Hand-over after the visit to the toy brand

The customer sells toys through supermarkets and online, and has them made under contract. They want a radio-controlled rock crawler at 1:20 scale, ready to run with its handset, for children from six. They expect 200,000 sets a year. It is a cheap to middling product, so cost decides between solutions that otherwise do the job.

The look sells it: a tube-frame desert racer with its crew in view and lights that work. With the wheels straight, the car must stay within 270 mm long, 165 mm wide and 160 mm high. Car and handset, batteries in, must weigh under 600 g. The handset should be no wider than 120 mm and run on household cells.

Children will drive on carpet, paving, gravel and dry grass. We agreed:

- All four wheels stay down with a 25 mm stone under any one of them, and at least 15 mm is clear under the car.
- It climbs a 1 in 5 slope and does at least 5 km/h on the level.
- It turns within a 1.2 m circle and steers straight again when the thumb lets go. A parent can correct a car that pulls to one side.
- It survives driving off a 100 mm step.
- Radio reach is 15 m outdoors.

The car must take the brand's existing rechargeable pack, which is charged outside the car: 3.6 V, 300 mAh, 51 x 43 x 14.6 mm, 40 g, on a lead with a keyed two-pole plug. One charge should give 12 minutes of mixed driving.

Toy safety rules apply in Europe and North America. Battery compartments must open only with a tool, their screws must stay in the doors, and a stalled motor must not overheat.

# The design

**What the stone, the slope and the step demand**

I plan on a 420 g car and a 105 g handset. The wheels are 72 mm across, on a 170 mm wheelbase and a 116 mm track.

A 25 mm stone under one wheel twists one axle against the other by asin(25/116) = 12.4°. A 1 in 5 slope takes 0.42 x 9.81 x 0.196 = 0.81 N on top of rolling drag.

For the step, I assume that one wheel stops half the car's mass while its hollow tyre crushes 9 mm. The peak is 2 x 0.21 x 9.81 x 0.1 / 0.009 = 46 N. This sizes hubs, shaft and struts.

**Two axles that roll, and one that drives**

Independent suspension would follow the stone, but a driven end needs two jointed half shafts. A rigid axle keeps motor, gears and shaft in one closed case. Each axle therefore hangs on a PA6 fork that swings on the tub, and it rolls on a 10 mm journal at the fork's end. The struts allow 7.6° of roll each way. One rolling axle would follow only 116 x sin 7.6° = 15 mm, so both axles roll, and together they give 15.2°.

Four-wheel drive would use all the grip, but it needs a second gearbox and joints through the steered knuckles. Rear drive has about half the weight on it: 0.5 x 4.12 x 0.8 = 1.65 N of grip, twice what the slope adds, before rolling drag. I choose rear drive.

**Soft struts on unequal levers**

Four struts, 48 mm between eyes and leaning 21°, extend 3 mm and shorten 6.2 mm. The front struts act 15 mm from their fork's pivot and the rear ones 30 mm, so the rear springs are softer: 0.69 N each at ride height against 1.11 N. In a landing, axles and wheels, some 60% of the mass, stop on their own tyres. The front axle lies 39.5 mm ahead of its pivot, so by estimate 46 x 0.4 x 39.5 / 15 = 48 N can reach one front strut.

At full roll the front springs resist with about 0.2 N/mm x 6 mm x 22 mm = 26 N mm. Some 2 N of axle load on a 58 mm half track can supply 116 N mm, so the high wheel does not lift the low one. Acetal plungers slide dry in ABS sleeves. There is no oil, so the car bounces a little.

**Gearing a small motor down to walking pace**

A 130-size motor at 15,000 rpm needs about 25:1. In one stage, an 8-tooth pinion of module 0.5 would need a wheel 100 mm across, larger than the tyre. Two stages, 8:42 and 10:48, give 25.2:1 inside a case 14.6 mm high above the axle.

Free speed is 15,000 / 25.2 x 0.226 m = 135 m/min, or 8 km/h. Stalled, the motor gives 4.3 mN m x 25.2 x 0.81 = 88 mN m, or 2.4 N at the tyres, which slip first on most ground. Each mesh pairs PA6 with acetal. The motor's boss sits in a bore split between the housing halves, which fixes the pinion's centre distance whatever play the can has.

The rear shaft is 3 mm cold-drawn C45. On its bearing alone, the landing wheel's lever would be 58 - 37.5 = 20.5 mm. The housing reaches on past the bearing and catches the hub near y = 44, which cuts the lever to about 14 mm.

**Steering that finds centre without a sensor**

A servo needs a position sensor and proportional radio. Left, right and straight are enough here. A second 130 motor drives a rack through 8:28 and a 10-tooth pinion until the rack meets the housing, at 22° of lock. It stalls there for as long as the thumb holds, so it has a mild winding that draws 0.64 A; the drive motor's winding would draw 2 A.

The motor gives 4.2 mN m x 3.5 / 2.5 mm x 0.81 = 4.8 N on the rack. The centring spring takes 2.3 N of that at full lock and returns the rack with 1.7 N near centre. The spring grips the rack's peg and an eccentric on a lever under the housing. A screwdriver turns the lever, which trims the wheels by about 4° each way, and a screw clamps it.

**A tub around the given pack**

The pack lies in a bay that opens downward, with the receiver above it. The tub narrows at both ends to pass between the fork arms. The lid closes the tub and carries the struts' upper ends on two towers.

The cage is decoration that must survive handling. Moulded in one piece it would trap the steel, so it has two sides, a spine and a grille, joined by cemented pegs. Most bars are 2.8 to 3.6 mm thick. One shell forms seats, crew and dashboard, and the light bar has room for three LEDs.

**Tooling for 200,000 sets**

At this volume every plastic piece is injection moulded in its colour, which saves painting. Walls are mostly near 1.5 mm, with draft on the deep faces. Shells and cage are ABS, which takes cement. Forks, knuckles and rack are PA6 for toughness, and hubs are acetal for running and for gripping the shaft. Tyres are hollow TPE, stretched on the rims. The shaft is headed and knurled wire. Motors, cells, contacts, connectors, switches and screws are bought.

**Radio, fuses and leads**

A 2.4 GHz link would let many cars run together, but it needs a processor and radio at each end. I choose 27 MHz with simple on-off coding. The pack feeds two rails, each behind a resettable fuse. The one for steering and radio holds 1 A and trips by 1.8 A. The drive takes 1.3 A on a long climb, which could trip such a fuse, so its own holds 1.35 A and trips by 2.7 A. A stalled drive draws only 2 A. A cut-out on the receiver therefore opens the drive's bridge after one second above 1.6 A, until the thumb lets go, which gives the car time to start and leaves steering and radio alive.

A pair of leads runs from each end of the tub to its axle in a loose bow. The supply plug has three poles and the drive plug two, so they cannot be swapped. The battery plug comes out of the bay on slack leads.

**Closing it up, and opening it again**

Each axle is laid into its lower housing half, closed by the upper half and screwed from below. The tub takes switch, nut and receiver, then both axles, the leads and the lid. Struts, cockpit, finished cage and wheels follow. Four long screws release the cage for service, once the lamp's slack lead is drawn out. One screw releases each wheel.

**Check against the brief**

- Size: met. The car is 242 mm long (limit 270), about 148 mm wide (165) and 141 mm high (160); the handset is 108 mm wide (120) and runs on two AA cells.
- Looks: met by a tube cage and two figures; the lights don't work yet. Their LEDs must be added to a board that is drawn bare.
- Mass: estimated at 525 g, to be tested by weighing.
- Stone: met by geometry, 15.2° against 12.4°.
- Clearance: met at ride height and with the struts fully compressed, missed by 0.1 mm with them extended, and by more for a moment on crushed tyres. The head of the trim lever's screw is lowest, at 36 - 14.5 - 2.2 - 1.9 = 17.4 mm. With the front struts fully compressed, the axle case tips by 21° with its fork, and the lever's tail, up to 9.3 mm behind the axle, comes down to 36 - 16.7 x cos 21° - 9.3 x sin 21° = 17 mm. Extended, they tip it 12.1° the other way, and the band on its front edge comes to 36 - 15.6 x cos 12.1° - 27.8 x sin 12.1° = 14.9 mm; the band must become thinner. A 2 mm grip for the fingers on a longer tail would come down to 14 mm, so the lever is short and flat, with a slot for a screwdriver. While a landing crushes the tyres by 9 mm, only some 8 mm is left; whether 15 mm must also hold then is a question for the customer.
- Slope: torque suffices: 2.4 N stalled, about 2.4 x 1.3 / 2 = 1.6 N on the climb. Grip isn't shown: 1.65 N assumes a friction of 0.8, which gravel or grass may not give. Softer tyres or more weight at the rear must add reserve. The current is a weak spot too. Level running takes about 0.6 A and the slope adds about 0.7 A. The cut-out lets this 1.3 A pass. The drive's fuse holds it with little to spare at room temperature, but at 40 °C such a fuse holds nearly a fifth less, about 1.1 A, so a long climb in summer may trip it. Once the pack gives less than 3.6 x 1.6 / 2 = 2.9 V, a stall stays below the cut-out's 1.6 A, and with the cut-out failed a 2 A stall may not trip the fuse. To be tested, also in summer heat, with a weak pack and with the cut-out failed. Before release the fuse must hold 1.3 A at 40 °C, the cut-out must follow the pack's voltage, and a thermal switch must guard the motor. Fuses and cut-out belong on the receiver's board, which is drawn bare.
- Speed: 8 km/h free and about 8 x (1 - 0.6 / 2) = 5.6 km/h on the level; to be tested.
- Turning: 170 / tan 22° = 421 mm to the middle of the rear axle, and about 1.1 m across the outer tyre's path. There is no differential, so the rear tyres scrub and widen the turn. To be tested.
- Self-centring: provided, to be tested on carpet. Trim: met, by about 4° each way. A drag of 1.7 x 9 / 18 = 0.85 N on one front tyre can push the steering over; this stays open until a stiffer spring or kingpins nearer the tyres cure it.
- Step: to be tested. The front kingpin arms should yield only near 120 N, by estimate.
- Ground: grit and fibres at the shafts are to be tested.
- Reach: to be tested. The car's 170 mm aerial and the handset's, under 80 mm of wire, are very short for this band, and two cars on one frequency disturb each other.
- Pack: it fits with 0.2 mm to spare in height, so the brand must give its tolerance, and confirm the SM plug that I assume. It is listed as nickel-cadmium, though, which Europe no longer allows in toys, so for Europe the need is missed: the brand has to settle on a nickel-metal hydride version of the same size, and a charger to suit it. The model has the existing pack. Running time: at an average of 1 A, 300 mAh lasts 18 minutes; to be tested.
- Safety: tool-opened doors are met. Their screws' threads, 2.5 and 2.3 mm, cut once through holes of 2.05 and 1.85 mm; a pull test must show that they stay in. Motor temperatures, above all with the steering held at lock, are to be tested. The other toy rules aren't shown and need a laboratory.
- Cost: not costed; to be priced before release.

design.py (build123d, millimetres) builds the pieces and their assembly, and ends with product, the parts list, where each made piece names the folder of its shop programs. Its other words: bodies: what moves as one, the first standing still; joins: how the copies of a body hold; joints: a tree, each at 0 in the pose drawn; stops: copies that meet at the end of a range; loops: pins that close a linkage; couples: gears, screws, belts and cables; followers: pushed along until they touch; rolls: how it runs on the floor; springs: their two ends; cables: drawn only; order: each copy with the way it comes from, and how far; show: about six seconds of the product at work; along: threaded on before the wire is fixed; beside: lies by the product; window: a spring in windows of both bodies; yearly: how many are made in a year; spec: the ratings, loads, sizes and flows of such a product; drives: what moves each axis. Part 1 of 4:

FILE: design.py
"""Radio-controlled 1:20 rock crawler with its handset. x is forward, y left, z up."""

from collections import namedtuple
from functools import cache
from math import acos, asin, cos, degrees, hypot, pi, radians, sin, sqrt, tan

from build123d import *


CUT, KEEP = Mode.SUBTRACT, Mode.INTERSECT
UP, DOWN, AHEAD, BACK, LEFT, RIGHT = (0, 0, 1), (0, 0, -1), (1, 0, 0), (-1, 0, 0), (0, 1, 0), (0, -1, 0)
SIDES = (-1, 1)

# ---- Main sizes
WHEELBASE, TRACK, TYRE_D = 170, 116, 72
AXLE_X, AXLE_Z = WHEELBASE / 2, TYRE_D / 2
WALL, DRAFT, LEAST_DRAFT = 1.5, 1, 0.7
SCREW_D, PILOT, CLEARANCE, BOSS_D, HEAD_ROOM = 2.3, 1.8, 2.5, 4.6, 4.9  # tapping screws 2.3 and their bosses
SPIGOT_L, SEAT_T = 0.7, 2.2  # locating spigots, and the floor under a screw's head
PEG_D, PEG_L, GLUE_PLAY = 1.7, 2.4, 0.06  # cemented pegs
PATTERN_PLAY = 0.3  # round pegs that stand far apart and go in at once; a bodied ABS cement fills the gap
CORNER_R, ROOM_R, ROOT_R = WALL / 2, 1.2, 0.5  # inside corners of walls, upright corners of deep rooms, roots of ribs and bosses
SHUT_LEAN = 3.5  # of windows in which steel shuts on steel


# ---- Features that many pieces share; each works on the part that is being built
def winding(points):
    return 1 if sum(a[0] * b[1] - b[0] * a[1] for a, b in zip(points, points[1:] + points[:1])) > 0 else -1


def outline(points, r=0, on=Plane.XY, only=None):
    """A sketch of a polygon whose corners, or only some of them, have the radius r."""
    with BuildSketch(on) as sketch:
        Polygon(*points[::winding(points)], align=None)
        if r:
            fillet([sketch.vertices().sort_by_distance(corner)[0] for corner in only] if only else sketch.vertices(), r)
    return sketch.sketch


def oblong(u0, u1, v0, v1):
    return [(u0, v0), (u1, v0), (u1, v1), (u0, v1)]


def symmetric(half, axis=0):
    """Completes an outline by its mirror image about the first or second axis."""
    image = [(u, -v) if axis == 0 else (-u, v) for u, v in reversed(half) if (v, u)[axis]]
    return [*half, *image]


def inset(points, by):
    """The polygon that lies a distance inside another."""
    turn, corners = winding(points), []
    for before, corner, after in zip(points[-1:] + points[:-1], points, points[1:] + points[:1]):
        m, n = (Vector(a[1] - b[1], b[0] - a[0]).normalized() * turn for a, b in ((before, corner), (corner, after)))
        step = (m + n) * (by / (1 + m.dot(n)))
        corners.append((corner[0] + step.X, corner[1] + step.Y))
    return corners


def pad(points, start, end, r=0, draft=DRAFT, mode=Mode.ADD, on=Plane.XY):
    """Extrudes a polygon from one level to another; it narrows on the way by the draft."""
    face = outline(points, r, on.offset(start)).face()
    return extrude(face if end > start else -face, abs(end - start), taper=draft, mode=mode)


def block(points, start, end, edge, r=0, draft=DRAFT, mode=Mode.ADD):
    """A drafted pad whose far edges are chamfered."""
    with BuildPart() as solid:
        pad(points, start, end, r, draft)
        (fillet if r else chamfer)(solid.edges().group_by(Axis.Z)[-1 if end > start else 0], edge)
    return add(solid.part, mode=mode)


def inside_corners(where=lambda x, y, z: True):
    """The edges, by the place of their middles, at which the part's faces meet in a sharp inside corner."""
    sides = {}
    for face in solid().faces():
        for edge in face.edges():
            if where(*(edge @ 0.5)):
                sides.setdefault(edge, []).append((face.normal_at(edge @ 0.5), edge % 0.5))
    shared = {edge: pair for edge, pair in sides.items() if len(pair) == 2}
    return [edge for edge, ((one, along), (other, _)) in shared.items() if one.get_angle(other) > 55 and one.cross(along).dot(other) > 0]


def cones(places, way, d, length, draft=LEAST_DRAFT, tip=None):
    tip = d - 2 * length * tan(radians(draft)) if tip is None else tip
    planes = [Plane(place, z_dir=way) for place in places]
    return [Solid.make_cone(d / 2, tip / 2, length, p) if tip != d else Solid.make_cylinder(d / 2, length, p) for p in planes]


def posts(places, way, d, length, draft=LEAST_DRAFT, tip=None, mode=Mode.ADD):
    """Round bosses, pegs or holes that narrow along way."""
    return add(cones(places, way, d, length, draft, tip), mode=mode)


def holes(places, way, d, depth, lead=0.3, draft=0):
    """Cored holes with a lead-in; d is their size half way down."""
    d += depth * tan(radians(draft))
    mouths = cones(places, way, d + 2 * lead, lead, tip=d) if lead else []
    add(cones(places, way, d, depth, draft) + mouths, mode=CUT)


def pilots(places, way, depth):
    holes(places, way, PILOT, depth, lead=0.2, draft=LEAST_DRAFT)


def pegs(places, way, d=PEG_D, length=PEG_L, root=0.5):
    """Pegs with a chamfered tip; root is how far they begin inside the piece."""
    posts([Vector(p) - Vector(way) * root for p in places], way, d, length + root - 0.3, draft=0)
    posts([Vector(p) + Vector(way) * (length - 0.3) for p in places], way, d, 0.3, tip=d - 0.5)


def spigots(places, way, depth):
    """Spigots on a joint face, each with a pilot hole that runs along way."""
    against = -Vector(way)
    posts(places, against, 3.8, SPIGOT_L, tip=3.4)
    pilots([Vector(p) + against * SPIGOT_L for p in places], way, depth + SPIGOT_L)


def screw_bosses(places, way, height, depth=7):
    """Bosses that run from a joint face along way, each with a spigot and a pilot hole."""
    posts([Vector(p) + Vector(way) * height for p in places], -Vector(way), BOSS_D + 0.2, height)
    spigots(places, way, depth)


def screw_wells(places, way, height):
    """Their counterparts: hollow columns that take the spigot on one side and the screw's head on the other."""
    against, tops = -Vector(way), [Vector(p) + Vector(way) * height for p in places]
    posts([top + against * 0.5 for top in tops], against, HEAD_ROOM + 2.6, height - 0.5)
    for_heads = cones([top + Vector(way) for top in tops], against, HEAD_ROOM + 0.3, height + 1 - SEAT_T)
    for_spigots = cones(places, way, 4, SPIGOT_L + 0.1, tip=3.6)
    add(for_heads + for_spigots + cones(places, way, CLEARANCE, SEAT_T, draft=0), mode=CUT)


def turned(profile, at=(0, 0, 0), way=UP, mode=Mode.ADD, rounded=()):
    """Revolves points (radius, length along way); rounded names the inside corners among them."""
    frame = Plane(at, z_dir=way)
    section = outline(profile, CORNER_R if rounded else 0, Plane(at, x_dir=frame.x_dir, z_dir=-frame.y_dir), rounded)
    return revolve(section, Axis(at, way), mode=mode)


def hood(rows, wall=0, mode=Mode.ADD):
    """A faceted cover through rows (x, half width below, half width above, bottom, top); with wall, the room under it."""
    sections = []
    for k, (x, low, high, bottom, top) in enumerate(rows):
        lean = (low - high) / (top - bottom)
        taper = max(abs((row[1] - low) / (row[0] - x)) for row in rows[max(k - 1, 0):k + 2] if row[0] != x)
        side, drop = wall * hypot(1, lean, taper), 0.5 if wall else 0
        half = [(low - side + drop * lean, bottom - drop), (high - side + wall * lean, top - wall)]
        sections.append(outline(symmetric(half, 1), on=Plane.YZ.offset(x)))
    return loft(sections, ruled=True, mode=mode)


def bars(runs, d):
    """Round bars along runs of points, with a ball at each knee."""
    rods = [Solid.make_cylinder(d / 2, (Vector(b) - Vector(a)).length, Plane(a, z_dir=Vector(b) - Vector(a))) for run in runs for a, b in zip(run, run[1:])]
    knees = {tuple(point) for run in runs for point in run}
    return add(rods + [Solid.make_sphere(d / 2 + 0.15, Plane(knee, z_dir=(0.3, 0.5, 0.8))) for knee in sorted(knees)])


def web(knee, ends, reach, way):
    """Fills the crotch between two bars that leave a knee at a fine angle."""
    corners = [Vector(knee), *[Vector(knee) + (Vector(end) - Vector(knee)).normalized() * reach for end in ends]]
    return extrude(Face(Wire.make_polygon([corner - Vector(way) for corner in corners])), 2, dir=way)


def bent_bar(points, radius, d):
    with BuildLine() as path:
        FilletPolyline(*points, radius=radius)
    with BuildSketch(Plane(points[0], z_dir=Vector(points[1]) - Vector(points[0]))) as section:
        Circle(d / 2)
    return sweep(section.sketch, path.wire())


def flip(point):
    return point[0], -point[1], *point[2:]


def pair(*points):
    """The points on the left side, and their twins on the right."""
    return [twin for point in points for twin in (tuple(point), flip(point))]


def between(a, b, share):
    return tuple(u + (v - u) * share for u, v in zip(a, b))


def polar(r, angle):
    return r * cos(radians(angle)), r * sin(radians(angle))


def spot(place, x, y, z=0):
    """A point given in the coordinates of something that is placed."""
    return tuple(round(v, 4) for v in (place * Pos(x, y, z)).position)


def mirrored(part):
    with BuildPart() as twin:
        add(part)
        mirror(about=Plane.XZ, mode=Mode.REPLACE)
    return twin.part


# ---- Wheels: the axis is z, pointing outward, with z = 0 in the middle of the tyre
RIM_R, RIM_HALF, BEAD_IN = 21.5, 12, 9.3
RIB_R, BEAD_STRETCH = 23.2, 0.5  # the two ribs that the beads lie against, and how far the rim stretches the beads
SPOKES, SPOKE_W, SPOKE_TURN, WHEEL_NUTS = 8, 4.2, 15, 6
DISH = [(6.5, 1), (18.1, 6)]  # the face of the spokes, from hub to barrel
BARREL_RIB = [(17.4, 5.4), (19, 5.4), (19, 11), (17.8, 11)]  # each spoke runs on up the barrel
BACK_RIB = [(4.2, -2.8), (6.8, -2.2), (20.4, 3), (20.4, 5.6), (6.8, -0.2), (4.2, -0.2)]
HUB_D, HUB_HEX, HUB_HEX_L, HUB_FLOOR, HUB_TUBE = 6, 5.1, 6, 1.5, 13
TREAD_PITCHES = 14
CARCASS = [(34.6, 0), (33.8, 7), (28, 14.9), (RIM_R, RIM_HALF)]
CARCASS_INSIDE = [(32.3, 0), (31.6, 6.4), (27.3, 12.9), (23.6, 11.5)]
TREAD = [(TYRE_D / 2, 0), (35.2, 7.4), (28.6, 15.8)]
LUG_ROOT = [(27.8, 14.2), (31, 11.9), (33, 7.6), (33.8, 0)]  # inside the carcass
SHOULDER, SHOULDER_LEAN = (32, 12), 50
LONG_LUG = [(-3.1, -4.6), (1, -5), (3.2, -3.6), (3.7, 1.6), (1.3, 5.4), (-1.1, 4.2), (-3.2, 1.3)]
LONG_SIPE = [(-0.6, -1.8), (0.3, -1.8), (1, 2.8), (0.1, 2.8)]
SHORT_LUG = [(-1.8, -3), (1.3, -3.1), (2.3, 2.1), (1.1, 4.4), (-2.8, 3.4), (-2.6, 2.2), (-1.3, 1.2)]
SHORT_SIPE = [(-0.2, 0), (0.6, 0), (0.7, 3), (-0.1, 3)]
CROWN_LUGS = [[(-3.4, 0.3), (-0.4, 1.6), (3.2, 0.3), (3, 5), (0.4, 4.6), (-2.4, 6)], [(-2.6, 1.4), (0.4, 0.3), (2.4, 1.4), (2.2, 5.6), (-0.4, 5.8), (-0.8, 3.8),
        (-2.7, 3.6)]]


def section_arcs(points):
    """Half a tyre section: arcs that run on smoothly from the crown."""
    heading = (0, 1)
    with BuildLine() as line:
        for start, end in zip(points, points[1:]):
            heading = TangentArc(start, end, tangent=heading) % 1
    return line.edges()


def make_tyre():
    with BuildPart() as lugs:
        shoulder = Plane((SHOULDER[0], 0, SHOULDER[1]), x_dir=RIGHT, z_dir=(cos(radians(SHOULDER_LEAN)), 0, sin(radians(SHOULDER_LEAN))))
        crown = Plane((CARCASS[0][0], 0, 0), x_dir=LEFT, z_dir=AHEAD)
        for turn, lug, sipe, block in zip((0, 180 / TREAD_PITCHES), (LONG_LUG, SHORT_LUG), (LONG_SIPE, SHORT_SIPE), CROWN_LUGS):
            side = Plane(Rot(0, 0, turn) * shoulder.location)
            pad([(u, -v) for u, v in lug], -2.5, 3, draft=0, on=side)
            pad([(u, -v) for u, v in sipe], 3, 0.75, draft=0, on=side, mode=CUT)
            pad(block, -1.5, 1.7, draft=0, on=Plane(Rot(0, 0, turn + 90 / TREAD_PITCHES) * crown.location))
        with BuildSketch(Plane.XZ.rotated((0, 0, -30))):
            with BuildLine():
                add(section_arcs(TREAD))
                Polyline(TREAD[-1], *LUG_ROOT, TREAD[0])
            make_face()
        revolve(axis=Axis.Z, revolution_arc=90, mode=KEEP)
    with BuildPart() as tyre:
        with BuildSketch(Plane.XZ):
            with BuildLine():
                add(section_arcs(CARCASS))
                add(section_arcs(CARCASS_INSIDE))
                Polyline(CARCASS[-1], (RIM_R - BEAD_STRETCH, RIM_HALF - 0.6), (RIM_R - BEAD_STRETCH, BEAD_IN), (CARCASS_INSIDE[-1][0], BEAD_IN), CARCASS_INSIDE[-1])
                mirror(about=Plane.XZ)
            make_face()
        revolve(axis=Axis.Z)
        pitch = [*lugs.solids(), *[lug.rotate(Axis.X, 180) for lug in lugs.solids()]]
        add([lug.rotate(Axis.Z, 360 * (k - 0.75) / TREAD_PITCHES, transform=True) for k in range(TREAD_PITCHES) for lug in pitch])
    return tyre.part


def dish(r):
    (r0, z0), (r1, z1) = DISH
    return z0 + (z1 - z0) * (r - r0) / (r1 - r0)


def make_rim():
    behind_barrel, behind_hub, well = (19.9, dish(19.9) - 1.7), (4.6, -0.5), [(RIM_R, s * (BEAD_IN - 1.3)) for s in (1, -1)]
    with BuildPart() as rim:
        turned([(CLEARANCE / 2, 0), (2.8, 0), (2.9, 2.4), (4.2, 2.4), (4.5, 1), *DISH, (18.5, RIM_HALF - 0.6), (19.1, RIM_HALF), (RIM_R - 0.5, RIM_HALF),
                (RIM_R - 0.05, RIM_HALF - 0.5), (RIM_R, BEAD_IN), (RIB_R, BEAD_IN - 0.1), (RIB_R, BEAD_IN - 1.1), *well,
                (RIB_R, 1.1 - BEAD_IN), (RIB_R, 0.1 - BEAD_IN), (RIM_R, -BEAD_IN), (RIM_R - 0.05, -RIM_HALF), (20.3, -RIM_HALF),
                behind_barrel, (6.8, -0.5), behind_hub, (4.4, -HUB_TUBE), (HUB_D / 2 + 0.45, -HUB_TUBE), (HUB_D / 2 + 0.15, 0.3 - HUB_TUBE),
                (HUB_D / 2 + 0.08, -HUB_FLOOR - HUB_HEX_L), (CLEARANCE / 2, -HUB_FLOOR - HUB_HEX_L)], rounded=[DISH[1], behind_barrel, behind_hub, *well])
        pad([polar((HUB_HEX + 0.2) / sqrt(3), 60 * k) for k in range(6)], -HUB_FLOOR - HUB_HEX_L, -HUB_FLOOR, draft=LEAST_DRAFT, mode=CUT)
        with BuildSketch(Plane.XY.offset(-1)) as windows:
            Circle(16)
            Circle(7.4, mode=CUT)
            with PolarLocations(12, SPOKES, start_angle=SPOKE_TURN):
                Rectangle(12, SPOKE_W, mode=CUT)
            fillet(windows.vertices(), 0.5)
        extrude(amount=9, mode=CUT)
        rib = pad([(6.2, 0.6), (19, dish(19) - 0.4), (19, dish(19) + 1.6), (6.2, 1.9)], -0.8, 0.8, draft=0, on=Plane.XZ, mode=Mode.PRIVATE)
        up_barrel = pad(BARREL_RIB, -1.3, 1.3, draft=0, on=Plane.XZ, mode=Mode.PRIVATE)
        behind = pad(BACK_RIB, -0.55, 0.55, draft=0, on=Plane.XZ, mode=Mode.PRIVATE)
        with PolarLocations(0, SPOKES, start_angle=SPOKE_TURN):
            for feature in (rib, up_barrel, behind):
                add(feature)
        posts([(*polar(5.4, 360 * k / WHEEL_NUTS + 45), 0.5) for k in range(WHEEL_NUTS)], UP, 2, 2.2, draft=3)
    return rim.part


# ---- Cage, in the car's own coordinates; knees are given on the left side
BAR_D, DOOR_Y, ROOF_Y, ROOF_Z, SOCKET_L = 3.6, 35, 24, 132.5, 3
COWL, DOOR_TOP, DOOR_DIP, BELT = (42.5, DOOR_Y, 103), (30.5, DOOR_Y, 104.5), (6.5, DOOR_Y, 94.5), (-20, DOOR_Y, 109)
ROOF_FRONT, ROOF_REAR = (20.5, ROOF_Y, ROOF_Z), (-14, ROOF_Y, ROOF_Z)
TAIL_KNEE, TAIL_TIP, TAIL_LOW, HOOP_END = (-59, 31, 112.7), (-93, 24.5, 114.5), (-75.5, 28, 104.5), (-86.5, 17.5, 120.4)
SILL_FRONT, SILL_REAR, QUARTER = (27, DOOR_Y, 71.5), (-34, DOOR_Y, 72), (-47, DOOR_Y, 99.5)
GRILLE_X, GRILLE_Y = 92.5, 19
NOSE_KNEE, NOSE_TOP, NOSE_LOW = (63, 30, 102.2), (GRILLE_X, GRILLE_Y, 95.5), (GRILLE_X, GRILLE_Y - 2, 89)
LOW_RAIL = [SILL_FRONT, (34.5, DOOR_Y, 71.5), (44, DOOR_Y, 91), NOSE_LOW]
HOOP_START = between(ROOF_REAR, TAIL_KNEE, 0.6)
PANEL_Y, PANEL_T = DOOR_Y + 2.1, 1.2
PANEL_SCREWS = [(36.6, 99.4), (-48.4, 106), (23.5, 74), (-34.5, 74)]  # the lower two go on into the tub
BOSS_IN = 31.5  # inner face of the panel bosses
LAMP_PIVOT, LAMP_LEAN, LAMP_BAR_D, EAR_Y, EAR_HOLE = (34.8, 0, 119.6), 12, 2.8, (29, 31.5), 2.55
LAMP_PLACE = Location(LAMP_PIVOT, (0, LAMP_LEAN, 0))
LAMP_KEY, LAMP_KEY_L, LAMP_EYE_D = [polar(3.8 / sqrt(3), 30 + 60 * k) for k in range(6)], 1.5, 4.8  # a hexagon sunk in each ear aims the light bar and takes its torque
SIDE_RUNS = [
    [SILL_FRONT, COWL, ROOF_FRONT, ROOF_REAR, TAIL_KNEE, TAIL_LOW, QUARTER, SILL_REAR, SILL_FRONT],
    [NOSE_TOP, NOSE_KNEE, COWL, DOOR_TOP, DOOR_DIP, BELT, TAIL_KNEE, TAIL_TIP],
    [BELT, ROOF_REAR],
]
SIDE_BRACES = [
    [DOOR_TOP, between(ROOF_FRONT, ROOF_REAR, 0.15)],
    [between(COWL, NOSE_KNEE, 0.72), between(LOW_RAIL[2], NOSE_LOW, 0.16)],
    [TAIL_KNEE, between(HOOP_START, HOOP_END, 0.52)],
    [between(TAIL_KNEE, TAIL_TIP, 0.72), between(HOOP_START, HOOP_END, 0.9)],
    [TAIL_LOW, between(TAIL_KNEE, TAIL_TIP, 0.72)],
    [QUARTER, between(BELT, TAIL_KNEE, 0.76)],
]
SPINE_SOCKETS = [COWL, ROOF_FRONT, ROOF_REAR, TAIL_LOW, HOOP_END, TAIL_TIP]  # where the sides are pegged to the spine
GRILLE_SOCKETS = [NOSE_TOP, NOSE_LOW]  # and to the grille
LAMP_EAR = [(31, 118.2), (31.8, 122), (34.8, 123.6), (38.4, 121.4), (37.6, 111), (35.6, 111.6)]


def inboard(knee, by=SOCKET_L):
    return knee[0], knee[1] - by, knee[2]


@cache
def make_left_cage_side():
    with BuildPart() as side:
        bars(SIDE_RUNS, BAR_D)
        bars([[HOOP_START, HOOP_END]], BAR_D - 0.3)
        bars(SIDE_BRACES, BAR_D - 0.8)
        web(HOOP_START, (HOOP_END, TAIL_KNEE), 12, LEFT)  # no steel fits in this crotch
        bent_bar(LOW_RAIL, 6.5, BAR_D + 0.1)
        bars([[NOSE_LOW, NOSE_TOP]], BAR_D + 0.3)
        posts([*SPINE_SOCKETS, *GRILLE_SOCKETS], RIGHT, BAR_D + 0.2, SOCKET_L)
        pad(LAMP_EAR, -EAR_Y[0], -EAR_Y[1], r=1, draft=0, on=Plane.XZ)
        posts([(x, DOOR_Y, z) for x, z in PANEL_SCREWS], LEFT, BOSS_D + 0.8, PANEL_Y - DOOR_Y)
        posts([(x, DOOR_Y, z) for x, z in PANEL_SCREWS], RIGHT, BOSS_D + 0.8, DOOR_Y - BOSS_IN)
        posts([(PANEL_SCREWS[0][0] + 2, DOOR_Y + 0.8, PANEL_SCREWS[0][1] + 1.4)], RIGHT, 7, 1.6, draft=0)  # gusset
        holes([(x, PANEL_Y, z) for x, z in PANEL_SCREWS[:2]], RIGHT, PILOT, PANEL_Y - BOSS_IN)
        holes([(x, PANEL_Y, z) for x, z in PANEL_SCREWS[2:]], RIGHT, CLEARANCE, PANEL_Y - BOSS_IN)
        for knees, play in ((SPINE_SOCKETS, PATTERN_PLAY), (GRILLE_SOCKETS, GLUE_PLAY)):
            holes([inboard(knee) for knee in knees], LEFT, PEG_D + play, PEG_L + 0.3, lead=0.15)
        holes([(LAMP_PIVOT[0], EAR_Y[0], LAMP_PIVOT[2])], LEFT, EAR_HOLE, 4)
        posts([(LAMP_PIVOT[0], EAR_Y[0], LAMP_PIVOT[2])], RIGHT, LAMP_EYE_D + 0.5, 2, draft=0, mode=CUT)  # the pillar clears the light bar's eye
        on_pins = Plane(LAMP_PLACE * Plane.XZ.location)
        pad(inset(LAMP_KEY, -GLUE_PLAY / 2), -EAR_Y[0], -EAR_Y[0] - LAMP_KEY_L - 0.1, draft=0, on=on_pins, mode=CUT)
        pad(inset(LAMP_KEY, -0.3), -EAR_Y[0], -EAR_Y[0] - 0.3, draft=45, on=on_pins, mode=CUT)
    return side.part


def make_right_cage_side():
    return mirrored(make_left_cage_side())


PANEL = [(42, 102.6), (33.5, 103.6), (25.5, 102.6), (7, 93), (-20.5, 108.2), (-50, 111.4), (-53.5, 106), (-48.6, 91.6), (-40.6, 74), (-35, 69.6), (27.5, 69.6)]
PANEL_FIELD = [(36.5, 95), (24, 97.5), (7.5, 89), (-21.5, 104.4), (-43.5, 106.6), (-45.5, 93), (-38.4, 78), (28.6, 78)]


@cache
def make_left_panel():
    with BuildPart() as panel:
        pad(PANEL, -PANEL_Y, -PANEL_Y - PANEL_T, r=3, draft=0, on=Plane.XZ)
        chamfer(panel.edges().group_by(Axis.Y)[-1], 0.4)
        pad(PANEL_FIELD, -PANEL_Y - PANEL_T, -PANEL_Y - PANEL_T - 0.4, r=2, draft=45, on=Plane.XZ)
        holes([(x, PANEL_Y, z) for x, z in PANEL_SCREWS], LEFT, CLEARANCE, 2, lead=0)
    return panel.part


def make_right_panel():
    return mirrored(make_left_panel())


# The spine ties the two sides together: bonnet deck, windscreen bars, roof frame, rear deck and tail bars.
SCREEN_TOP, SCREEN_FOOT, SPINE_Y, WING_Y = (31, 0, 123), (50, 11, COWL[2]), 17, 11
SPARE_AT, SPARE_TILT, DECK_FRONT, DECK_T = (-50, 0, 110.5), 18, -26, 1.6
BONNET = [(44.5, 29.8, 29, 104.9, 107.3), (64, 24, 23.2, 104.9, 107.5), (78, 17.6, 16.8, 104.7, 107.3), (84, 16.4, 15.6, 102.6, 105.2),
          (91.2, 15.2, 14.4, 98.3, 100.9)]
BONNET_DECK = [(50.5, 30.4, 27.8, 101.6, 104.9), (64, 27.2, 23.8, 101, 104.9), (78, 22.1, 17.4, 98, 104.7), (84, 19.9, 16.2, 96.6, 102.6),
               (90, 16.8, 15.2, 95.6, 99)]
BONNET_PEGS, ROOF_PEGS = pair((59, 16), (74, 9)), pair((-7, SPINE_Y), (13, SPINE_Y))
ROOF = [(-16, 22.6, 21.8, 134.5, 136.8), (21.5, 22.6, 21.8, 134.5, 136.8), (29, 13.6, 12.8, 129.8, 132.1)]
COVER_T = 1.25
CLIP_X, CLIP_Y, CLIP_GAP = (4, 8), 4, 1.56  # two jaws under the roof grip the lamp's lead


def deck_z(x):
    """Top of the rear deck."""
    return SPARE_AT[2] + (x - SPARE_AT[0]) * tan(radians(SPARE_TILT))


def on_spine(knee):
    return knee[0], SPINE_Y, knee[2]


DECK_EDGE = (DECK_FRONT, SPINE_Y, deck_z(DECK_FRONT) - 0.8)
DECK_END = (TAIL_LOW[0] + 8, SPINE_Y, deck_z(TAIL_LOW[0] + 8) - 0.8)
CROSS_BARS = [inboard(knee) for knee in SPINE_SOCKETS[1:]]
SPINE_RUNS = [
    [inboard(COWL, 6), SCREEN_FOOT, flip(SCREEN_FOOT), flip(inboard(COWL, 6))],
    [SCREEN_FOOT, SCREEN_TOP, flip(SCREEN_FOOT)],
    [on_spine(ROOF_FRONT), SCREEN_TOP, flip(on_spine(ROOF_FRONT))],
    *[[(x, s * y, z) for x, y, z in (on_spine(ROOF_FRONT), on_spine(ROOF_REAR), DECK_EDGE, DECK_END, on_spine(TAIL_LOW))] for s in SIDES],
    *[[(x, s * 5, z) for x, _, z in (TAIL_LOW, HOOP_END, TAIL_TIP)] for s in SIDES],
]
SPARE_PLACE = Location(SPARE_AT, (0, -SPARE_TILT, 0))


def make_cage_spine():
    with BuildPart() as spine:
        bars(SPINE_RUNS, BAR_D - 0.4)
        for end in CROSS_BARS:
            posts([end], RIGHT, BAR_D, 2 * end[1], draft=0)
        for knee in pair(on_spine(ROOF_FRONT)):
            web(knee, (SCREEN_TOP, flip(knee)), 9.5, UP)  # no steel fits in this crotch
        posts([inboard(COWL)], RIGHT, BAR_D - 0.3, 3, draft=0)
        posts([flip(inboard(COWL))], LEFT, BAR_D - 0.3, 3, draft=0)
        pegs([inboard(knee) for knee in SPINE_SOCKETS], LEFT)
        pegs([flip(inboard(knee)) for knee in SPINE_SOCKETS], RIGHT)
        hood(BONNET_DECK)
        hood([(52.5, *between(*BONNET_DECK[:2], 2 / 13.5)[1:]), *BONNET_DECK[1:-1], (88.5, *between(*BONNET_DECK[-2:], 4.5 / 6)[1:])], WALL - 0.2, mode=CUT)
        holes([(x, y, BONNET_DECK[1][4] + 0.1) for x, y in BONNET_PEGS], DOWN, 2.4 + PATTERN_PLAY, 2, lead=0)
        pad([(x, deck_z(x) - drop) for x, drop in ((DECK_END[0], 0), (DECK_FRONT, 0), (DECK_FRONT, DECK_T), (DECK_END[0], DECK_T))], -SPINE_Y, SPINE_Y, draft=0,
            on=Plane.XZ)
        holes([(SPARE_AT[0] + 0.25, 0, SPARE_AT[2] + 2)], DOWN, 3.1, 6, lead=0)
        sockets = [(x, y, ROOF_Z) for x, y in ROOF_PEGS] + pair((HOOP_END[0], WING_Y, HOOP_END[2]))
        for way in (UP, DOWN):
            posts(sockets, way, 4.6, 2, draft=3)
        holes([(x, y, z + 2) for x, y, z in sockets], DOWN, 2 + PATTERN_PLAY, 4, lead=0)
    return spine.part


GRILLE = symmetric([(NOSE_LOW[1] - SOCKET_L, 87), (NOSE_LOW[1] - SOCKET_L, 91.2), (NOSE_TOP[1] - SOCKET_L, 93.2), (NOSE_TOP[1] - SOCKET_L, 97.8), (11, 102.8)], 1)
GRILLE_SLOTS = [oblong(-2.7, 2.7, 91, 99.2), *[[(s * 6, 91), (s * 10.8, 91), (s * 12.6, 96.4), (s * 9.6, 99.2), (s * 6, 99.2)] for s in SIDES]]


def make_grille():
    with BuildPart() as grille:
        pad(GRILLE, GRILLE_X, GRILLE_X + 6, r=1.2, draft=2, on=Plane.YZ)
        pad(GRILLE, GRILLE_X, GRILLE_X - 1.1, r=1.2, draft=0, on=Plane.YZ)
        pad([(GRILLE_X + 1.6, 86), (GRILLE_X + 3.6, 97.5), (GRILLE_X + 5.4, 100), (GRILLE_X + 4.6, 102.2), (GRILLE_X + 2, 103.4), (110, 104), (110, 86)], -20,
            20, draft=0, on=Plane.XZ, mode=CUT)
        for slot in GRILLE_SLOTS:
            pad(slot, GRILLE_X + 6, GRILLE_X - 2, r=0.8, draft=2, on=Plane.YZ, mode=CUT)
        for s, way in zip(SIDES, (RIGHT, LEFT)):
            pegs([(x, s * (y - SOCKET_L), z) for x, y, z in GRILLE_SOCKETS], way)
    return grille.part


def make_bonnet():
    with BuildPart() as bonnet:
        hood(BONNET)
        hood([(BONNET[0][0] - 1, *BONNET[0][1:]), *BONNET[1:-1], (90.2, *between(*BONNET[-2:], 6.2 / 7.2)[1:])], COVER_T, mode=CUT)
        pad(symmetric([(56, 8), (75, 5)]), BONNET[0][4] - 0.3, BONNET[1][4] + 0.5, r=1.5, draft=40)  # power bulge
        pad(symmetric([(40, 27), (44.4, 27), (53, 13)]), 110, 100, draft=0, mode=CUT)
        tops = [(x, y, BONNET[1][4] - 0.7) for x, y in BONNET_PEGS]
        pegs(tops, DOWN, 2.4, 3.6, root=0)
    return bonnet.part


def make_roof():
    with BuildPart() as roof:
        hood(ROOF)
        hood([(ROOF[0][0] + COVER_T, *ROOF[0][1:]), ROOF[1], (27.8, *between(*ROOF[1:], 6.3 / 7.5)[1:])], COVER_T, mode=CUT)
        posts([(x, y, ROOF[0][4] - 0.5) for x, y in ROOF_PEGS], DOWN, 3, ROOF[0][4] - 0.5 - ROOF_Z - 2)
        pegs([(x, y, ROOF_Z + 2) for x, y in ROOF_PEGS], DOWN, 2, 3.6)
        for s in SIDES:
            pad(oblong(*CLIP_X, CLIP_Y + s * CLIP_GAP / 2, CLIP_Y + s * (CLIP_GAP / 2 + 1.1)), ROOF[0][4] - COVER_T + 0.1, ROOF_Z, draft=LEAST_DRAFT)
    return roof.part


WING_HALF, WING_SLOPE, WING_NOSE = 33.6, 10, (-79.5, 0, 126.6)
WING_SECTION = [(-79.8, 126.1), (-79.8, 127.1), (-88, 130.3), (-101, 131), (-101, 129.8), (-88.4, 128)]
WING_PLATE = [(-107, 132), (-87.6, 131.2), (-79, 126.7), (-91, 122.1), (-104.6, 125.5)]
WING_PLANE = Plane(Location(WING_NOSE, (0, WING_SLOPE, 0)))


def make_wing():
    with BuildPart() as wing:
        for s in SIDES:
            pad(WING_PLATE, s * (WING_HALF - 2), s * (WING_HALF + 1), r=0.8, draft=0, on=Plane.XZ)
        across = Plane(WING_NOSE, x_dir=LEFT, z_dir=WING_PLANE.x_dir)
        pad(symmetric([(WING_HALF - 0.25, -10), (WING_HALF, 0), (WING_HALF - 0.25, 10)], 1), -35, 5, draft=0, on=across, mode=KEEP)
        pad(symmetric([(WING_HALF - 1.4, -10), (WING_HALF - 1.65, 0), (WING_HALF - 1.4, 10)], 1), -35, 5, draft=0, on=across, mode=CUT)
        pad(WING_SECTION, 1 - WING_HALF, WING_HALF - 1, draft=0, on=Plane.XZ)
        for s in SIDES:
            top, foot = oblong(-91.5, -84.1, s * WING_Y - 1.3, s * WING_Y + 1.3), oblong(-89.5, -84.3, s * WING_Y - 1.15, s * WING_Y + 1.15)
            loft([outline(foot, on=Plane.XY.offset(HOOP_END[2] + 2)), outline(top, on=Plane.XY.offset(128.55))], ruled=True)
        pegs(pair((HOOP_END[0], WING_Y, HOOP_END[2] + 2)), DOWN, 2, 3.6)
    return wing.part


SPARE_R, SPARE_H, SPARE_RIBS, SPARE_LIFT = 21, 8, 40, 1


def make_spare_wheel():
    """Stands on the rear deck by its hub, with its rim just over the bars."""
    top = SPARE_LIFT + SPARE_H
    dish_foot, boss_root, under_tread = (11.5, top - 2.5), (BOSS_D / 2 + 0.1, top - 3.8), [(SPARE_R - 2.2, top - 1.3), (13.7, top - 1.3)]
    with BuildPart() as spare:
        turned([(0, top - 1), (4, top - 1), (5, top - 2.5), dish_foot, (13, top), (SPARE_R - 2.5, top), (SPARE_R - 0.9, top - 1.2),
                (SPARE_R - 0.7, SPARE_LIFT), (SPARE_R - 2, SPARE_LIFT), *under_tread, (12.2, top - 3.8), boss_root, (BOSS_D / 2, 0),
                (PILOT / 2 + 0.2, 0), (PILOT / 2, 0.2), (PILOT / 2, top - 1.95), (0, top - 1.95)], rounded=[dish_foot, boss_root, *under_tread])
        rib = pad([(SPARE_R - 4.5, top - 0.5), (SPARE_R - 4.5, top + 0.3), (SPARE_R - 1.8, top + 0.3), (SPARE_R - 0.2, top - 1), (SPARE_R, SPARE_LIFT),
                   (SPARE_R - 1.3, SPARE_LIFT), (SPARE_R - 1.5, top - 1.4)], -1.1, 1.1, draft=0, on=Plane.XZ, mode=Mode.PRIVATE)
        rib = rib & pad(oblong(10, 25, -1.1, 1.1), SPARE_LIFT, top + 1, mode=Mode.PRIVATE)
        with PolarLocations(0, SPARE_RIBS):
            add(rib)
        with Locations((0, 0, top - 2.4)), PolarLocations(8.4, SPOKES):
            Box(8.2, 1.4, 1.4)
    return spare.part


# ---- Light bar: the origin is on its pins, x along the beams
HOOP = [(0, 27, 0), (0, 25, 20.5), (0, -25, 20.5), (0, -27, 0)]
LAMP_Z, LAMP_PITCH, LAMP_D, LAMP_FRONT, LAMP_WEB, LOW_BAR_Z = 12.3, 16.5, 11.6, 3.6, 0.7, 4.4
LAMPS = [(k * LAMP_PITCH, LAMP_Z) for k in (-1, 0, 1)]
LENS_D, LENS_EDGE, LENS_H, LENS_SEAT = 9.2, 1.2, 2.1, 2.4
LENS_FLAT = LENS_D / 2 - 0.5  # a flat at the bottom of the edge keeps the gate's vestige off the seat
STRIP, STRIP_X, STRIP_T, STRIP_PEGS = (41, 7), -1.9, 1, [(s * LAMP_PITCH / 2, LAMP_Z) for s in SIDES]
LAMP_FOOT, LAMP_FOOT_Y = symmetric([(2.2, 0), (1, LOW_BAR_Z + 3)], 1), (25.5, 27.4)  # each leg widens into its eye


def make_light_bar():
    with BuildPart() as bar:
        bent_bar(HOOP, 4.5, LAMP_BAR_D)
        posts([(0, 26.5, LOW_BAR_Z)], RIGHT, LAMP_BAR_D - 0.3, 53, draft=0)
        for s, way in zip(SIDES, (RIGHT, LEFT)):
            posts([(0, s * 25.2, 0)], way, LAMP_EYE_D, EAR_Y[0] - 0.2 - 25.2, draft=0)
            posts([(0, s * 26, 0)], way, EAR_HOLE - 0.06, EAR_Y[1] - 26, draft=0)  # cemented into the cage's ear
            posts([(0, s * EAR_Y[1], 0)], way, EAR_HOLE - 0.2, 0.4, tip=1.9)
            pad(LAMP_FOOT, -s * LAMP_FOOT_Y[0], -s * LAMP_FOOT_Y[1], draft=0, on=Plane.XZ)
            pad(LAMP_KEY, -s * LAMP_FOOT_Y[1], -s * (EAR_Y[0] + LAMP_KEY_L), draft=0, on=Plane.XZ)
        pad(oblong(-LAMP_PITCH, LAMP_PITCH, LAMP_Z - 4.2, LAMP_Z + 4.2), -LAMP_WEB, LAMP_WEB, draft=0, on=Plane.YZ)
        for y, z in LAMPS:
            pad(oblong(y - 2, y + 2, LOW_BAR_Z, z), -LAMP_WEB, LAMP_WEB, draft=0, on=Plane.YZ)
            posts([(-LAMP_WEB, y, z)], AHEAD, LAMP_D, LAMP_FRONT + LAMP_WEB, draft=1)
            turned([(0, -1), (2.6, -1), (2.6, 0.3), (3.9, LENS_SEAT), (LENS_D / 2 + 0.03, LENS_SEAT), (LENS_D / 2 + 0.03, 5), (0, 5)], (0, y, z), AHEAD, mode=CUT)
        posts([(0, y, z) for y, z in STRIP_PEGS], BACK, 3.4, -STRIP_X, draft=0)
        pegs([(STRIP_X, y, z) for y, z in STRIP_PEGS], BACK, 2, 2.9)
    return bar.part


def make_lens():
    with BuildPart() as lens:
        with BuildSketch(Plane.XZ):
            with BuildLine():
                Polyline((0, LENS_H), (0, 0), (LENS_D / 2, 0), (LENS_D / 2, LENS_EDGE))
                TangentArc((0, LENS_H), (LENS_D / 2, LENS_EDGE), tangent=(1, 0))
            make_face()
        revolve(axis=Axis.Z)
        pad(oblong(LENS_FLAT, LENS_D, -LENS_D / 2, LENS_D / 2), 0, LENS_H, draft=0, mode=CUT)
    return lens.part


def make_lamp_cover():
    """Shuts the strip in from behind."""
    room = oblong(-STRIP[0] / 2 - 0.3, STRIP[0] / 2 + 0.3, LAMP_Z - STRIP[1] / 2 - 0.3, LAMP_Z + STRIP[1] / 2 + 0.3)
    back = STRIP_X - STRIP_T
    with BuildPart() as cover:
        pad(inset(room, -1.1), -LAMP_WEB, back - 2.1, r=2.6, on=Plane.YZ)
        pad(room, -LAMP_WEB, back - 1.1, r=1.5, on=Plane.YZ, mode=CUT)
        fillet(inside_corners(), ROOT_R)
        posts([(back - 1.5, y, z) for y, z in STRIP_PEGS], AHEAD, 4, 1.5, draft=0)
        holes([(back, y, z) for y, z in STRIP_PEGS], BACK, 2 + GLUE_PLAY, 2.2, lead=0)
        pad(oblong(2.4, 6, LAMP_Z - 6, LAMP_Z - 1.2), 0, back - 3, draft=0, on=Plane.YZ, mode=CUT)  # way out for the leads
    return cover.part


# ---- Cockpit: one shell with two seats, two figures and the dashboard
FLOOR_Z, FIGURE_Y, FIGURE_WALL = 88, 15, 1.3
COCKPIT_FLOOR = symmetric([(-27, 30.5), (37, 30.5)])
HELMET_X, HELMET_R, HELMET_Z = -10, 7.3, (112.3, 123.8)
TORSO = [(FLOOR_Z, -20, 6, 9.8), (100, -19.4, 2, 9.5), (107.5, -18.8, -1, 9.2), (111, -18.2, -1.9, 8.1)]  # z, from x, to x, half width
SEAT = [(FLOOR_Z, -25, -13, 11.6), (108, -23.6, -15, 11), (116.5, -22.8, -16.6, 9)]
DASH = [(FLOOR_Z, 20, 35, 27), (98, 22.5, 34, 26.4), (101.5, 25, 32.5, 24)]
ARM = [(-17.5, 7, 106.5), (-14, 8, 109.4), (-11.5, 8.4, 107), (-10, 8.6, 106.6), (-8, 8.9, 104.2), (-6.5, 9.1, 103.8), (-4.5, 9.3, 101.4), (-3, 9.4, 101),
       (0, 9.4, 98), (3, 9.2, 98.4), (12, 7.6, 101), (25, 5.5, 99)]  # x, off the figure's middle, top
ARM_W, STEERING_WHEEL = 6.4, (21.4, 101.5, 7.5)  # arms and wheel run down to the floor
COCKPIT_SCREWS, LAMP_LEAD_HOLE = pair((11.5, FIGURE_Y)), oblong(10.5, 18.5, -2.9, 2.9)  # the hole passes a JST PHR-2 plug, 5.8 x 4.5


def hump(rows, y, r, wall, mode):
    """A seat, body or dashboard through level sections; with wall, the room in it."""
    levels = [row[0] - wall * (row in (rows[0], rows[-1])) for row in rows]
    with BuildPart(mode=Mode.PRIVATE) as body:
        loft([outline(oblong(x0 + wall, x1 - wall, y - half + wall, y + half - wall), r - wall, Plane.XY.offset(z)) for z, (_, x0, x1, half) in zip(levels, rows)],
             ruled=True)
        if wall:
            fillet(body.edges().group_by(Axis.Z)[-1], CORNER_R)
    add(body.part, mode=mode)


def arm(y, s, wall, mode):
    sections, r = [], ARM_W / 2 - wall
    for k, (x, off, top) in enumerate(ARM):
        middle, crest = y + s * off, top - ARM_W / 2
        with BuildSketch(Plane.YZ.offset(x + (wall if k == 0 else 0))) as section:
            with BuildLine():
                Polyline((middle - r, crest), (middle - r - 0.4, FLOOR_Z - wall), (middle + r + 0.4, FLOOR_Z - wall), (middle + r, crest))
                ThreePointArc((middle + r, crest), (middle, crest + r - 0.1), (middle - r, crest))
            make_face()
        sections.append(section.sketch)
    loft(sections, ruled=True, mode=mode)


def helmet(y, wall, mode):
    r, (low, top) = HELMET_R - wall, HELMET_Z
    with BuildSketch(Plane.XZ.offset(-y)) as section:
        with BuildLine():
            dome = CenterArc((HELMET_X, top - HELMET_R), r, 4, 86)
            Polyline(dome @ 1, (HELMET_X, low - 3), (HELMET_X + r + 0.3, low - 3), dome @ 0)
        make_face()
    revolve(section.sketch, Axis((HELMET_X, y, 0), UP), mode=mode)


def make_cockpit():
    with BuildPart() as cockpit:
        pad(COCKPIT_FLOOR, FLOOR_Z, FLOOR_Z + WALL, r=3)
        for wall, mode in ((0, Mode.ADD), (FIGURE_WALL, CUT)):
            hump(DASH, 0, 3, wall, mode)
            for y in (-FIGURE_Y, FIGURE_Y):
                hump(SEAT, y, 2.6, wall, mode)
                hump(TORSO, y, 4.4, wall, mode)
                helmet(y, wall, mode)
                for s in SIDES:
                    arm(y, s, wall, mode)
            if not wall:  # along the floor, and where the hands meet the dashboard
                fillet(inside_corners(lambda x, y, z: z < FLOOR_Z + WALL + 0.1 or x > DASH[0][1]), CORNER_R)
        for y in (-FIGURE_Y, FIGURE_Y):  # the helmets' rims
            turned([(HELMET_R - 0.3, -1.6), (HELMET_R + 0.7, -1.6), (HELMET_R + 0.6, 0.8), (HELMET_R - 0.3, 1.5)], (HELMET_X, y, HELMET_Z[0]))
        x, z, r = STEERING_WHEEL
        with BuildSketch(Plane.YZ.offset(x)) as wheel:
            with Locations((FIGURE_Y, z)):
                Circle(r)
                Rectangle(2 * r, z - FLOOR_Z - 0.5, align=(Align.CENTER, Align.MAX))
        steering = extrude(wheel.sketch, 2, both=True, mode=Mode.PRIVATE)
        add(steering & pad(oblong(x - 1.3, x + 1.3, FIGURE_Y - r + 0.4, FIGURE_Y + r - 0.4), FLOOR_Z + 0.5, z + r + 1, mode=Mode.PRIVATE))
        holes([(x, y, FLOOR_Z) for x, y in COCKPIT_SCREWS], UP, CLEARANCE, WALL, lead=0)
        pad(LAMP_LEAD_HOLE, FLOOR_Z, FLOOR_Z + WALL, r=1, draft=0, mode=CUT)
    return cockpit.part


# ---- Suspension. An axle's origin is its middle; the front one has its journal toward -x, the rear one toward +x.
STRUT_L, STRUT_LEAN, STRUT_Y, STRUT_FOOT = 48, 21, 23.5, (12.5, 10)  # the foot: from the axle toward the tub, and above it
STRUT_OUT, STRUT_IN = 3, 6.2
STRUT_TOP = (AXLE_X - STRUT_FOOT[0] - STRUT_L * sin(radians(STRUT_LEAN)), AXLE_Z + STRUT_FOOT[1] + STRUT_L * cos(radians(STRUT_LEAN)))
EYE_R, EYE_W, SHOULDER_D, SHOULDER_L, PIVOT_THREAD = 3.4, 3.4, 3.2, 4.6, 5
STRUT_SEAT_Y = STRUT_Y - SHOULDER_L / 2
ROD_D, SLEEVE_D, SLEEVE_BORE, SLEEVE_Z, SLEEVE_FLOOR, COLLAR_D = 4, 7.8, 5.2, (20, 39.5), 1.3, 10
SPRING_Z, SPRING_D, SPRING_WIRE = (5.6, 37.6), 9.6, 0.6
FRONT_SPRING, REAR_SPRING = (9, 37.5), (11, 36.2)  # coils and free length: 1.11 N and 0.69 N at ride height, as the rear struts have twice the lever
ROD_TOP, PISTON_D, PISTON_H, PISTON_L = SLEEVE_Z[0] + SLEEVE_FLOOR + STRUT_OUT, 2, 1.9, 6  # the screw whose head runs in the sleeve
FRONT_PIVOT, REAR_PIVOT, FORK_Y, FORK_W = (45.5, 74), (-36, 56), 15.6, 4
FORK_SEAT_Y = FORK_Y - SHOULDER_L / 2
JOURNAL_D, JOURNAL_CORE, JOURNAL_COLLAR, JOURNAL_PLAY, LAND = 10, 6.4, 13, 0.15, 2.4  # the journal runs on two lands, with its collar between them
NOSE_R, CASE_END, NOSE_END, YOKE_T = JOURNAL_COLLAR / 2 + 0.25 + WALL, 14.5, 22.5, 4.2
COLLAR_ROOM = (CASE_END - WALL + LAND, NOSE_END - LAND)
CHEEK_X, CHEEK_Y = 18.5, 16.6  # a screwed cheek each side of the nose shuts it, and bears on the yoke when one wheel is struck
YOKE_X = -NOSE_END - JOURNAL_PLAY - YOKE_T / 2
FRONT_ARM = [(FRONT_PIVOT[1] - AXLE_Z, FRONT_PIVOT[0] - AXLE_X, 3.6), (32.5, -33, 4.4), (19, -26.4, 3.6), (11, -26, 3.2), (5, YOKE_X, 2)]  # z, x, half depth
REAR_ARM = [(REAR_PIVOT[1] - AXLE_Z, -REAR_PIVOT[0] - AXLE_X, 3.8), (16.5, -45, 6.2), (6, -29, 6.1), (1, YOKE_X, 2)]
FRONT_YOKE = symmetric([(5, -7), (FORK_Y + 1.5, -4), (FORK_Y + 1.5, 14), (FORK_Y - 2.5, 14), (5, 7.5)], 1)
REAR_YOKE = symmetric([(5, -7), (FORK_Y + 1.5, -4), (FORK_Y + 1.5, 7), (5, 7.5)], 1)
REAR_FLUTE, FLUTE_Y = [(-46.5, 15), (-38.9, 15), (-28.9, 8.4), (-36.5, 8.4)], FORK_Y + FORK_W / 2 - 0.9  # a sunk field leaves a rib along each edge of the rear arms


def eye(z):
    """A strut's eye; its hole is flared both ways so that it can rock."""
    waist, mouth, half = SHOULDER_D / 2 + 0.1, SHOULDER_D / 2 + 0.42, EYE_W / 2
    turned([(0, -half), (EYE_R - 0.5, -half), (EYE_R, 0.5 - half), (EYE_R + 0.05, 0), (EYE_R, half - 0.5), (EYE_R - 0.5, half), (0, half)], (0, 0, z), LEFT)
    turned([(0, -half), (mouth, -half), (waist, 0), (mouth, half), (0, half)], (0, 0, z), LEFT, mode=CUT)


def make_strut_plunger():
    seat = SPRING_Z[0]
    with BuildPart() as plunger:
        turned([(0, 2.6), (1.5, 2.6), (1.6, seat - 1.5), (COLLAR_D / 2, seat - 1.3), (COLLAR_D / 2, seat - 0.02), (4.1, seat + 0.02), (3.9, seat + 0.8),
                (ROD_D / 2, seat + 0.9), (ROD_D / 2, ROD_TOP - 0.3), (ROD_D / 2 - 0.2, ROD_TOP), (0, ROD_TOP)])
        eye(0)
        holes([(0, 0, ROD_TOP)], DOWN, 1.55, PISTON_L + 0.6, lead=0.15)
    return plunger.part


def make_strut_sleeve():
    (low, top), r, bore = SLEEVE_Z, SLEEVE_D / 2, SLEEVE_BORE / 2
    with BuildPart() as sleeve:
        turned([(ROD_D / 2 + 0.1, low + SLEEVE_FLOOR), (ROD_D / 2 + 0.1, low + 0.3), (ROD_D / 2 + 0.4, low), (r - 0.5, low), (r - 0.1, low + 0.4),
                (r + 0.1, SPRING_Z[1]), (COLLAR_D / 2, SPRING_Z[1]), (COLLAR_D / 2, top), (bore + 0.4, top), (bore + 0.15, top - 0.3), (bore + 0.15, top - 2.2),
                (bore - 0.03, low + SLEEVE_FLOOR)])
    return sleeve.part

def make_strut_cap():
    top, plug, stop = SLEEVE_Z[1], SLEEVE_BORE / 2 + 0.12, ROD_TOP + PISTON_H + STRUT_IN
    with BuildPart() as cap:
        turned([(0, stop), (1.5, stop), (1.5, top - 2), (plug - 0.3, top - 1.9), (plug, top - 1.6), (plug, top), (4, top), (4, top + 1.2), (1.9, top + 1.6),
                (1.6, STRUT_L - 2.6), (0, STRUT_L - 2.6)])
        eye(STRUT_L)
    return cap.part


def make_strut_spring():
    with BuildPart() as spring:
        with BuildSketch():
            Circle(SPRING_D / 2)
            Circle(SPRING_D / 2 - SPRING_WIRE, mode=CUT)
        extrude(amount=SPRING_Z[1] - SPRING_Z[0])
    return spring.part


def make_rear_strut_spring():
    """Softer, in the same room."""
    return make_strut_spring()


def fork(stations, yoke, flute=None):
    """Two arms on a yoke, with the journal on which the axle rolls."""
    (z, x, _), half, neck, collar = stations[0], FORK_W / 2, JOURNAL_D / 2, JOURNAL_COLLAR / 2
    with BuildPart() as piece:
        pad(yoke, YOKE_X, YOKE_X + YOKE_T / 2, r=1.2, draft=2, on=Plane.YZ)
        pad(yoke, YOKE_X, YOKE_X - YOKE_T / 2, r=1.2, draft=2, on=Plane.YZ)
        for y in (-FORK_Y, FORK_Y):
            sections = [[(mid - deep, y - half + 0.35), (mid, y - half + 0.15), (mid + deep, y - half + 0.35), (mid + deep, y + half - 0.35),
                         (mid, y + half - 0.15), (mid - deep, y + half - 0.35)] for _, mid, deep in stations]
            loft([outline(points, on=Plane.XY.offset(row[0])) for points, row in zip(sections, stations)], ruled=True)
            turned([(0, -half), (2.8, -half), (4.2, 0.08 - half), (4.2, half - 0.08), (2.8, half), (0, half)], (x, y, z), LEFT)
            holes([(x, y - half, z)], LEFT, SHOULDER_D + 0.2, FORK_W, lead=0)
        for s in SIDES if flute else ():
            pad(flute, -s * FLUTE_Y, -s * (FLUTE_Y + 1), r=0.6, draft=0, on=Plane.XZ, mode=CUT)
        first, last = JOURNAL_PLAY - COLLAR_ROOM[1], -COLLAR_ROOM[0] - JOURNAL_PLAY
        turned([(0, YOKE_X), (neck, YOKE_X), (neck, first - 0.02), (collar, first + 0.02), (collar - 0.1, last), (neck, last), (neck, WALL - CASE_END - 0.3),
                (neck - 0.3, WALL - CASE_END), (0, WALL - CASE_END)], way=AHEAD)
        posts([(YOKE_X - YOKE_T / 2, 0, 0)], AHEAD, JOURNAL_CORE, YOKE_T / 2 - YOKE_X - CASE_END, mode=CUT)
    return piece.part


def make_front_fork():
    return fork(FRONT_ARM, FRONT_YOKE)


def make_rear_fork():
    """Stands in the car turned half round."""
    return fork(REAR_ARM, REAR_YOKE, REAR_FLUTE)


# ---- Gears: module 0.5, pinions shifted out and wheels in
MODULE, PRESSURE_ANGLE, SHIFT, BACKLASH, CENTRE_PLAY = 0.5, 20, 0.35, 0.04, 0.05
PINION_TEETH, SMALL_TEETH, IDLER_TEETH, AXLE_TEETH, STEER_TEETH = 8, 10, 42, 48, 28
DRIVE_RATIO = IDLER_TEETH / PINION_TEETH * AXLE_TEETH / SMALL_TEETH  # 8 km/h free; 2.4 N stalled, where the tyres slip at about 1.7 N
PIN_D, PIN_L, SHAFT_D, SHAFT_HALF, KNURL_L, GEAR_SEAT_D = 2, 14, 3, 48, 9, 3.3
WHEEL_W, PINION_W, PINION_FROM, SMALL_W, AXLE_GEAR_W = 3, 5, 2, 5.2, 4.2
PINION_CLEAR = 0.9  # between the pinion's end and the rack's teeth, which pass it at left lock; more than rotor, can and rack float
MOTOR_D, MOTOR_FLATS, MOTOR_L, MOTOR_SHAFT, MOTOR_TAGS = 20.4, 15.4, 25.1, 9, 7.6  # standard 130-size can at its largest
MOTOR_BOSS, MOTOR_STOP = 6.15, 5.1  # the ribs behind the can stay this far off its axis, clear of the 10 mm boss of a plastic end cap
DRIVE_WINDING, STEER_WINDING, MESH_EFFICIENCY = (15000, 0.00085, 0.0043), (4300, 0.0008, 0.0042), 0.9  # free rpm, rated and stalled N m


def centres(a, b):
    return MODULE * (a + b) / 2 + CENTRE_PLAY


def teeth(count, start, end, gap_first=False):
    """A spur gear with a tooth, or a gap, toward +x."""
    shift, pressure = (SHIFT if count <= SMALL_TEETH else -SHIFT), radians(PRESSURE_ANGLE)
    pitch = MODULE * count / 2
    base, root, tip = pitch * cos(pressure), pitch + MODULE * (shift - 1.15), pitch + MODULE * (shift + (0.8 if shift > 0 else 1))

    def half_angle(r):
        turn = acos(min(base / r, 1))
        return degrees((MODULE * (pi / 2 + 2 * shift * tan(pressure)) - BACKLASH) / (2 * pitch) + tan(pressure) - pressure - tan(turn) + turn)

    foot = max(base, root)
    flank = [(r, half_angle(r)) for r in (foot, (foot + tip) / 2, tip)]
    with BuildLine() as tooth:
        for s in SIDES:
            ThreePointArc(*[polar(r, s * angle) for r, angle in flank])
            if root < foot:
                Line(polar(root, s * flank[0][1]), polar(foot, s * flank[0][1]))
        Line(polar(tip, -flank[2][1]), polar(tip, flank[2][1]))
        Line(polar(root, flank[0][1]), polar(root, 360 / count - flank[0][1]))
    with BuildSketch(Plane.XY.offset(start)) as wheel:
        make_face([edge.rotate(Axis.Z, 360 * (k + 0.5 * gap_first) / count, transform=True) for k in range(count) for edge in tooth.edges()])
    extrude(wheel.sketch, end - start, dir=UP)


def lighten(outer, hub, z):
    """Cores a wheel out from below, between hub and rim."""
    turned([(hub, 0), (hub + 0.1, z), (outer - 0.1, z), (outer, 0)], mode=CUT)


def make_motor_pinion():
    with BuildPart() as pinion:
        teeth(PINION_TEETH, 0, PINION_W)
        holes([(0, 0, 0)], UP, PIN_D - 0.05, PINION_W, lead=0.12)
    return pinion.part


def compound_gear(count):
    with BuildPart() as gear:
        teeth(count, 0, WHEEL_W, gap_first=True)
        teeth(SMALL_TEETH, WHEEL_W, WHEEL_W + SMALL_W, gap_first=True)
        lighten(MODULE * count / 2 - 2, 2.3, 1.5)
        holes([(0, 0, 0)], UP, PIN_D + 0.1, WHEEL_W + SMALL_W, lead=0.2)
    return gear.part


def make_drive_idler():
    return compound_gear(IDLER_TEETH)


def make_steering_idler():
    return compound_gear(STEER_TEETH)


def make_axle_gear():
    with BuildPart() as gear:
        teeth(AXLE_TEETH, 0, AXLE_GEAR_W)
        lighten(MODULE * AXLE_TEETH / 2 - 2.2, 3.2, 2.5)
        posts([(0, 0, 0)], DOWN, 6.4, 3)
        holes([(0, 0, -3)], UP, GEAR_SEAT_D - 0.06, AXLE_GEAR_W + 3)
    return gear.part


def make_rear_shaft():
    """Knurled under both hubs and on the gear's raised seat, so that the gear slips over an end untouched."""
    with BuildPart() as shaft:
        turned(SHAFT_PROFILE)
    return shaft.part


# ---- Hubs: z is the distance from the car's middle
HUB_END = TRACK / 2 - HUB_FLOOR
KINGPIN_Y, KINGPIN_D, KNUCKLE_HALF, KNUCKLE_Z, STEER_ARM, STEER_PIN_D, STEER_LOCK = 40, 3.6, 4.75, 5.2, 9, 3, 22
REAR_BEARING_Y, REAR_WING_Y, REAR_HUB_BORE = 37.5, 44.4, 7.45  # the housing reaches on past the shaft's bearing, and catches the hub in a hard landing


def hub_end():
    pad([polar(HUB_HEX / sqrt(3), 60 * k) for k in range(6)], HUB_END - HUB_HEX_L - 0.3, HUB_END, draft=LEAST_DRAFT)
    pilots([(0, 0, HUB_END)], DOWN, 7.2)


def make_rear_hub():
    start, step, r = REAR_BEARING_Y + 0.25, TRACK / 2 - HUB_TUBE - 0.3, HUB_D / 2
    with BuildPart() as hub:
        turned([(0, start), (3.7, start), (3.6, step), (r + 0.03, step), (r - 0.03, HUB_END - HUB_HEX_L - 0.3), (0, HUB_END - HUB_HEX_L - 0.3)])
        hub_end()
        holes([(0, 0, start)], UP, SHAFT_D - 0.05, SHAFT_HALF - start)
    return hub.part


def make_front_hub():
    flange, r = KINGPIN_Y - KNUCKLE_HALF - 0.2, HUB_D / 2
    with BuildPart() as hub:
        turned([(0, flange - 1.2), (4.2, flange - 1.2), (4.2, flange), (r + 0.05, flange), (r - 0.09, HUB_END - HUB_HEX_L - 0.3), (0, HUB_END - HUB_HEX_L - 0.3)])
        hub_end()
        posts([(0, 0, flange - 1.2)], UP, 3.2, 14, mode=CUT)
    return hub.part


# ---- Steering, in the front axle's coordinates
STEER_GEAR_Y, STEER_GEAR_X = centres(PINION_TEETH, STEER_TEETH), -3
RACK_PITCH_Z = -MODULE * (SMALL_TEETH / 2 + SHIFT)
RACK_X, RACK_Z = (-11.4, -6.8), (-6.3, RACK_PITCH_Z - 1.15 * MODULE)
RACK_TRAVEL = STEER_ARM * sin(radians(STEER_LOCK))
FRONT_WING_Y, FRONT_FLOOR = 31.5, 14.5
CENTRING_X, CENTRING_R, CENTRING_WIRE, CENTRING_COILS, CENTRING_PITCH, CENTRING_LEG, CENTRING_PRELOAD = 5, 2.9, 0.7, 3.5, 0.8, 16, 40  # 1.7 N on the rack, 2.3 N at full lock
CENTRING_Z = WALL - FRONT_FLOOR + 0.5
